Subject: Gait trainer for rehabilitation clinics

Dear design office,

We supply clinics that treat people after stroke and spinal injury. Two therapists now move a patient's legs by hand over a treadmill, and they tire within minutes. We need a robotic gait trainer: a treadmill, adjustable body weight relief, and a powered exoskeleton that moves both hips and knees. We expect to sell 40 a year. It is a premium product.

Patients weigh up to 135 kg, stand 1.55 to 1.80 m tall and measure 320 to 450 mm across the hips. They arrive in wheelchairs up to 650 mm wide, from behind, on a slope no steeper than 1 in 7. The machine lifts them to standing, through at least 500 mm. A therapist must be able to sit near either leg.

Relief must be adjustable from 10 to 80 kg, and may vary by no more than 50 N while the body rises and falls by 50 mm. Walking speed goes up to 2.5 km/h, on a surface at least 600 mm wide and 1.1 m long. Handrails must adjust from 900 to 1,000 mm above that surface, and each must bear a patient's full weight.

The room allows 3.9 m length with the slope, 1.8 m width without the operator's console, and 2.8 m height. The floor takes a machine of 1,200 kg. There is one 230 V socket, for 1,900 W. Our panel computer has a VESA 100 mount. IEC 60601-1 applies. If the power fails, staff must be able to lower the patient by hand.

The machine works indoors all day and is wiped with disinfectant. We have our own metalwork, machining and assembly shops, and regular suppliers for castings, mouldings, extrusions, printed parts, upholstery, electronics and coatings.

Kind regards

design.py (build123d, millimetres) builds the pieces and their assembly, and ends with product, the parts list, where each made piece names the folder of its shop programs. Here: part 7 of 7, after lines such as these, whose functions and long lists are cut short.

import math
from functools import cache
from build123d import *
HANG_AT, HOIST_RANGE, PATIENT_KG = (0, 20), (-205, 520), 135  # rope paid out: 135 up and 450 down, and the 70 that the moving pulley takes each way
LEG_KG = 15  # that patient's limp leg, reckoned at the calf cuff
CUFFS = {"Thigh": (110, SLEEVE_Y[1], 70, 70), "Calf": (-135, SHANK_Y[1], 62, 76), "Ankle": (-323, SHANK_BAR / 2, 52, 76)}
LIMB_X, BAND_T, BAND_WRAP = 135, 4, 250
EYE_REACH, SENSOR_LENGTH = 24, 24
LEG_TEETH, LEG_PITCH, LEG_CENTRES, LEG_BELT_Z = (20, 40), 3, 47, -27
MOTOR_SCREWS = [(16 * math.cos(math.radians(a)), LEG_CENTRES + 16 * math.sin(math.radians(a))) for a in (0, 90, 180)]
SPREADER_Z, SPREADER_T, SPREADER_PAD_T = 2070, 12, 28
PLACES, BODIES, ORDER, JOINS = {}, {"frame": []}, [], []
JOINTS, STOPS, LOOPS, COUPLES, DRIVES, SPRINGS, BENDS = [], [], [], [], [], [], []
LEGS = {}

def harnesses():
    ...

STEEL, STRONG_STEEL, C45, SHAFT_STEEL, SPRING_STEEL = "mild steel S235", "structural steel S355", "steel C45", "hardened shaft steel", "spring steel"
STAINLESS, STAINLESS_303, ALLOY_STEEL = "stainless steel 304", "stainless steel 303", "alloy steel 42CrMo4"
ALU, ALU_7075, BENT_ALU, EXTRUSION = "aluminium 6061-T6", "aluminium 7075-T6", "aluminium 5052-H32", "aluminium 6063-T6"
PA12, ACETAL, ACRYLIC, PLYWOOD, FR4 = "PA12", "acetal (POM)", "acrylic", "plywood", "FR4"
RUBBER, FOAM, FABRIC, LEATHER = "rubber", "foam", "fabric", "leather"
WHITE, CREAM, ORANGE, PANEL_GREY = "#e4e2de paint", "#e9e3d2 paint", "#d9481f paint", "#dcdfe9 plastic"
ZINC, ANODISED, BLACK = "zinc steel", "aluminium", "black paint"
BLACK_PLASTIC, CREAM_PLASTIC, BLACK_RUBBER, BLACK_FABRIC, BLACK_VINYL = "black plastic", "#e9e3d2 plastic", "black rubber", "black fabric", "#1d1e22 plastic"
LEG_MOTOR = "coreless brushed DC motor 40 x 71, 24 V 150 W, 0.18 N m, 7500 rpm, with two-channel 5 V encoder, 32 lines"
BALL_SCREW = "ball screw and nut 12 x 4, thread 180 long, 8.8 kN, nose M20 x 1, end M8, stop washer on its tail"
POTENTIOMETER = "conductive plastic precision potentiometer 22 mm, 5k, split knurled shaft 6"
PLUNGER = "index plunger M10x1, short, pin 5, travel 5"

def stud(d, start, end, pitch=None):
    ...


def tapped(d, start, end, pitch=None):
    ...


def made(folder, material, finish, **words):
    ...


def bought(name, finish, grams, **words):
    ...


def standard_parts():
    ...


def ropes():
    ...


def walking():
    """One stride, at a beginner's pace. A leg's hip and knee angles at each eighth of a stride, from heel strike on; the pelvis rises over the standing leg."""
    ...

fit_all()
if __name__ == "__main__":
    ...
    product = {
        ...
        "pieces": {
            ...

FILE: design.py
            "Sleeve nut": bought("bearing lock nut M20 x 1, self-locking", "steel", 19, threads=[tapped(20, (0, 0, 0), (0, 0, 6), 1)]),
            "Ball nut": bought(BALL_SCREW, "steel", 80, threads=[stud(20, (0, 0, -34), (0, 0, -25), 1)]),
            "Ball screw": bought(BALL_SCREW, "steel", 140, threads=[stud(8, (0, 0, 0), (0, 0, 9))]),
            "Hip stop ring": made("hip_stop_ring", ACETAL, "white plastic"),
            "Knee stop ring": made("knee_stop_ring", ACETAL, "white plastic"),
            "Force sensor": bought("in-line load cell 5 kN, M8, 350 ohm bridge", "stainless steel", 60, threads=[tapped(8, (0, 0, 0), (0, 0, 11)), stud(8, (0, 0, SENSOR_LENGTH), (0, 0, SENSOR_LENGTH + 9))]),
            "Drive eye": made("drive_eye", C45, "blackened steel"),
            "Needle bearing": bought("needle bearing HK1010, 10 x 14 x 10", "steel", 4),
            "Leg motor": bought(LEG_MOTOR, BLACK, 465, threads=[tapped(3, (x, y - LEG_CENTRES, 0), (x, y - LEG_CENTRES, 6)) for x, y in MOTOR_SCREWS]),
            "Leg rotor": bought(LEG_MOTOR, "steel", 15),
            "Motor pulley": bought("timing pulley HTD 3M, 20 teeth, 9 mm belt, D-bore 6", "aluminium", 9),
            "Nut pulley": bought("timing pulley HTD 3M, 40 teeth, 9 mm belt, without flanges, bore 28 H7", "aluminium", 16),
            "Leg belt": bought("timing belt HTD 186-3M, 9 wide", BLACK_RUBBER, 4, material="rubber", flexible=True),
            "Nut bell": made("nut_bell", PA12, BLACK_PLASTIC),
            "Guide cylinder": made("guide_cylinder", ALU, "aluminium"),
            "Knee guide cylinder": made("knee_guide_cylinder", ALU, "aluminium"),
            "Outer hip cheek": made("outer_hip_cheek", ALU, ANODISED),
            "Inner hip cheek": made("inner_hip_cheek", ALU, ANODISED),
            "Cheek post": made("cheek_post", ALU, ANODISED),
            "Hip axle": made("hip_axle", STAINLESS_303, "stainless steel"),
            "Knee axle": made("knee_axle", STAINLESS_303, "stainless steel"),
            "Hip spacer": made("hip_spacer", ALU, "aluminium"),
            "Knee shim": bought("shim ring DIN 988 15 x 21 x 1.5", "steel", 2),
            "Bearing cap": made("bearing_cap", ALU, ANODISED),
            "Potentiometer": bought(POTENTIOMETER, "blue plastic", 16, threads=[stud(10, (0, 0, 0), (0, 0, -3.5), 0.75)]),
            "Potentiometer shaft": bought(POTENTIOMETER, "steel", 4),
            "Thigh head": made("thigh_head", ALU_7075, ANODISED),
            "Thigh tube": made("thigh_tube", ALU, ANODISED),
            "Thigh sleeve": made("thigh_sleeve", EXTRUSION, ANODISED),
            "Knee cheek": made("knee_cheek", ALU, ANODISED),
            "Trunnion bracket": made("trunnion_bracket", ALU, ANODISED),
            "Shank sleeve": made("shank_sleeve", EXTRUSION, ANODISED),
            "Shank bar": made("shank_bar", ALU, ANODISED),
            "Knee lever": made("knee_lever", ALU_7075, ANODISED),
            "Plunger body": bought(PLUNGER, ZINC, 10, threads=[stud(10, (0, 0, 0), (0, 0, -9), 1)]),
            "Plunger pin": bought(PLUNGER, BLACK_PLASTIC, 10),
            "Drive board": made("drive_board", FR4, "green"),
            "Left outer hip shell": made("left_outer_hip_shell", PA12, CREAM),
            "Left inner hip shell": made("left_inner_hip_shell", PA12, CREAM),
            "Right outer hip shell": made("right_outer_hip_shell", PA12, CREAM),
            "Right inner hip shell": made("right_inner_hip_shell", PA12, CREAM),
            "Left outer knee shell": made("left_outer_knee_shell", PA12, CREAM),
            "Left inner knee shell": made("left_inner_knee_shell", PA12, CREAM),
            "Right outer knee shell": made("right_outer_knee_shell", PA12, CREAM),
            "Right inner knee shell": made("right_inner_knee_shell", PA12, CREAM),
            "Seam plate": made("seam_plate", STAINLESS, "stainless steel"),
            "Knee grommet": bought("rubber grommet for a 16 mm hole, bore 12", BLACK_RUBBER, 2, material="rubber"),
            "Hip pad": made("hip_pad", FOAM, BLACK_FABRIC),
            "Hip strap": made("hip_strap", FABRIC, BLACK_FABRIC),
            "Hip buckle": bought("cam buckle for 38 mm webbing", BLACK_PLASTIC, 14),
            "Cuff clamp": made("cuff_clamp", ALU, ANODISED),
            "Cuff rod": made("cuff_rod", ALLOY_STEEL, "nickel"),
            "Cuff key": bought("parallel key DIN 6885 B, 4 x 4 x 25", "steel", 3, material="steel"),
            "Rod plug": bought("ribbed plug for an 8 mm hole", "grey plastic", 1),
            "Hoop clamp": made("hoop_clamp", ALU, BLACK),
            "Thigh hoop clamp": made("thigh_hoop_clamp", ALU, BLACK),
            "Ankle hoop clamp": made("ankle_hoop_clamp", ALU, BLACK),
            "Clamp lever": bought("adjustable clamping lever 45, stud M6 x 14", "stainless steel", 28, threads=[stud(6, (0, 0, 0), (0, 0, -14))]),
            "Thigh hoop": made("thigh_hoop", BENT_ALU, BLACK),
            "Calf hoop": made("calf_hoop", BENT_ALU, BLACK),
            "Ankle hoop": made("ankle_hoop", BENT_ALU, BLACK),
            "Thigh band": made("thigh_band", FABRIC, BLACK_FABRIC),
            "Calf band": made("calf_band", FABRIC, BLACK_FABRIC),
            "Ankle band": made("ankle_band", FABRIC, BLACK_FABRIC),
            "Thigh strap": made("thigh_strap", FABRIC, BLACK_FABRIC),
            "Calf strap": made("calf_strap", FABRIC, BLACK_FABRIC),
            "Ankle strap": made("ankle_strap", FABRIC, BLACK_FABRIC),
            "Swivel plate": made("swivel_plate", STAINLESS, BLACK),
            "Shin wrap": bought("neoprene shin wrap, 3 mm, 420 long", "#d02a22 plastic", 110, material="foam"),
            "Lifter arm": made("lifter_arm", ALU, ANODISED),
            "Lifter bar": made("lifter_bar", STAINLESS, "stainless steel"),
            "Lifter grip": bought("rubber grip sleeve 12 x 16, 175 long", BLACK_RUBBER, 18, material="rubber"),
            "Lifter strap": made("lifter_strap", FABRIC, BLACK_FABRIC),
            "Lifter tab": made("lifter_tab", FABRIC, BLACK_FABRIC),
            "Ladder buckle": bought("ladder lock buckle for 25 mm webbing", BLACK_PLASTIC, 6),
            "Spring swivel": bought("webbing swivel 25 mm with an eye for a spring", "stainless steel", 9),
            "Lifter spring": made("lifter_spring", STAINLESS, "stainless steel"),
            "Foot loop": made("foot_loop", FABRIC, BLACK_FABRIC),
            "Heel strap": made("heel_strap", FABRIC, BLACK_FABRIC),
            "Vest": made("vest", FABRIC, BLACK_FABRIC),
            "Vest belt": made("vest_belt", FABRIC, BLACK_FABRIC),
            "Pelvis belt": made("pelvis_belt", FABRIC, BLACK_FABRIC),
            "Belt buckle": bought("side release buckle for 38 mm webbing", "dark grey plastic", 22),
            "Groin strap": made("groin_strap", FABRIC, BLACK_FABRIC),
            "Groin tab": made("groin_tab", FABRIC, BLACK_FABRIC),
            "Shoulder strap": made("shoulder_strap", FABRIC, BLACK_FABRIC),
            "Mirrored shoulder strap": made("mirrored_shoulder_strap", FABRIC, BLACK_FABRIC),
            "Shoulder tab": made("shoulder_tab", FABRIC, BLACK_FABRIC),
            "Strap adjuster": bought("steel harness adjuster for 45 mm webbing, 15 kN", "blackened steel", 32),
            "Carabiner": bought("screw-gate carabiner 8 x 100, 22 kN", "stainless steel", 90),
            "Hanger sling": made("hanger_sling", FABRIC, BLACK_FABRIC),
            "Cross strap": made("cross_strap", FABRIC, BLACK_FABRIC),
            "Spreader bar": made("spreader_bar", STRONG_STEEL, BLACK),
            "Sling saddle": bought("edge protector for 8 mm plate, polyurethane, 26 long", BLACK_PLASTIC, 2),
            "Spreader lug": made("spreader_lug", STRONG_STEEL, BLACK),
            "Spreader pad": made("spreader_pad", FOAM, BLACK_VINYL),
            "Lower spreader pad": made("lower_spreader_pad", FOAM, BLACK_VINYL),
            "Rope pouch": bought("rope pouch 120 x 56 with self-adhesive hook-and-loop back", BLACK_FABRIC, 20, material=FABRIC),
            "Pivot screw": bought("low-head shoulder screw 10 x 10.8, thread M8 x 8 with a locking patch, hardened", "steel", 14, threads=[stud(8, (0, 0, -10.8), (0, 0, -18.8))]),
            **standard_parts(),
        },
        "bodies": BODIES,
        "joins": JOINS,
        "joints": JOINTS,
        "stops": STOPS,
        "loops": LOOPS,
        "couples": COUPLES,
        "springs": SPRINGS,
        "bends": BENDS,
        "drives": DRIVES,
        "tools": [{"on": "Spreader bar-1", "at": (*HANG_AT, SPREADER_Z), "payload_kg": PATIENT_KG}]
                 + [{"on": f"Calf hoop-{n}", "at": leg["shank"].point(-s * LIMB_X, 0, CUFFS["Calf"][0]), "payload_kg": LEG_KG} for n, (s, leg) in enumerate(LEGS.items(), 1)],
        "carries": [{"on": ["Spreader bar-1"], "newtons": 9.81 * PATIENT_KG}, {"on": ["Running board-1"], "newtons": 9.81 * PATIENT_KG},
                    {"on": ["Seat board-1"], "newtons": 1000}, {"on": ["Ramp-1"], "newtons": 2500}, {"on": ["Handrail-1", "Handrail-2"], "newtons": 9.81 * PATIENT_KG}],
        "tolerances": {"together": [["Thigh head", "Thigh tube"]]},  # the tube is clamped against the head's shoulder for this, and the two stay a pair
        "cables": ropes(),
        "harnesses": harnesses(),
        "order": ORDER,
        "show": walking(),
        "spec": {"grams": 1000000, "volts": 230, "watts": 1900, "mates": [["Screen stand-1", "VESA 100"]]},
    }
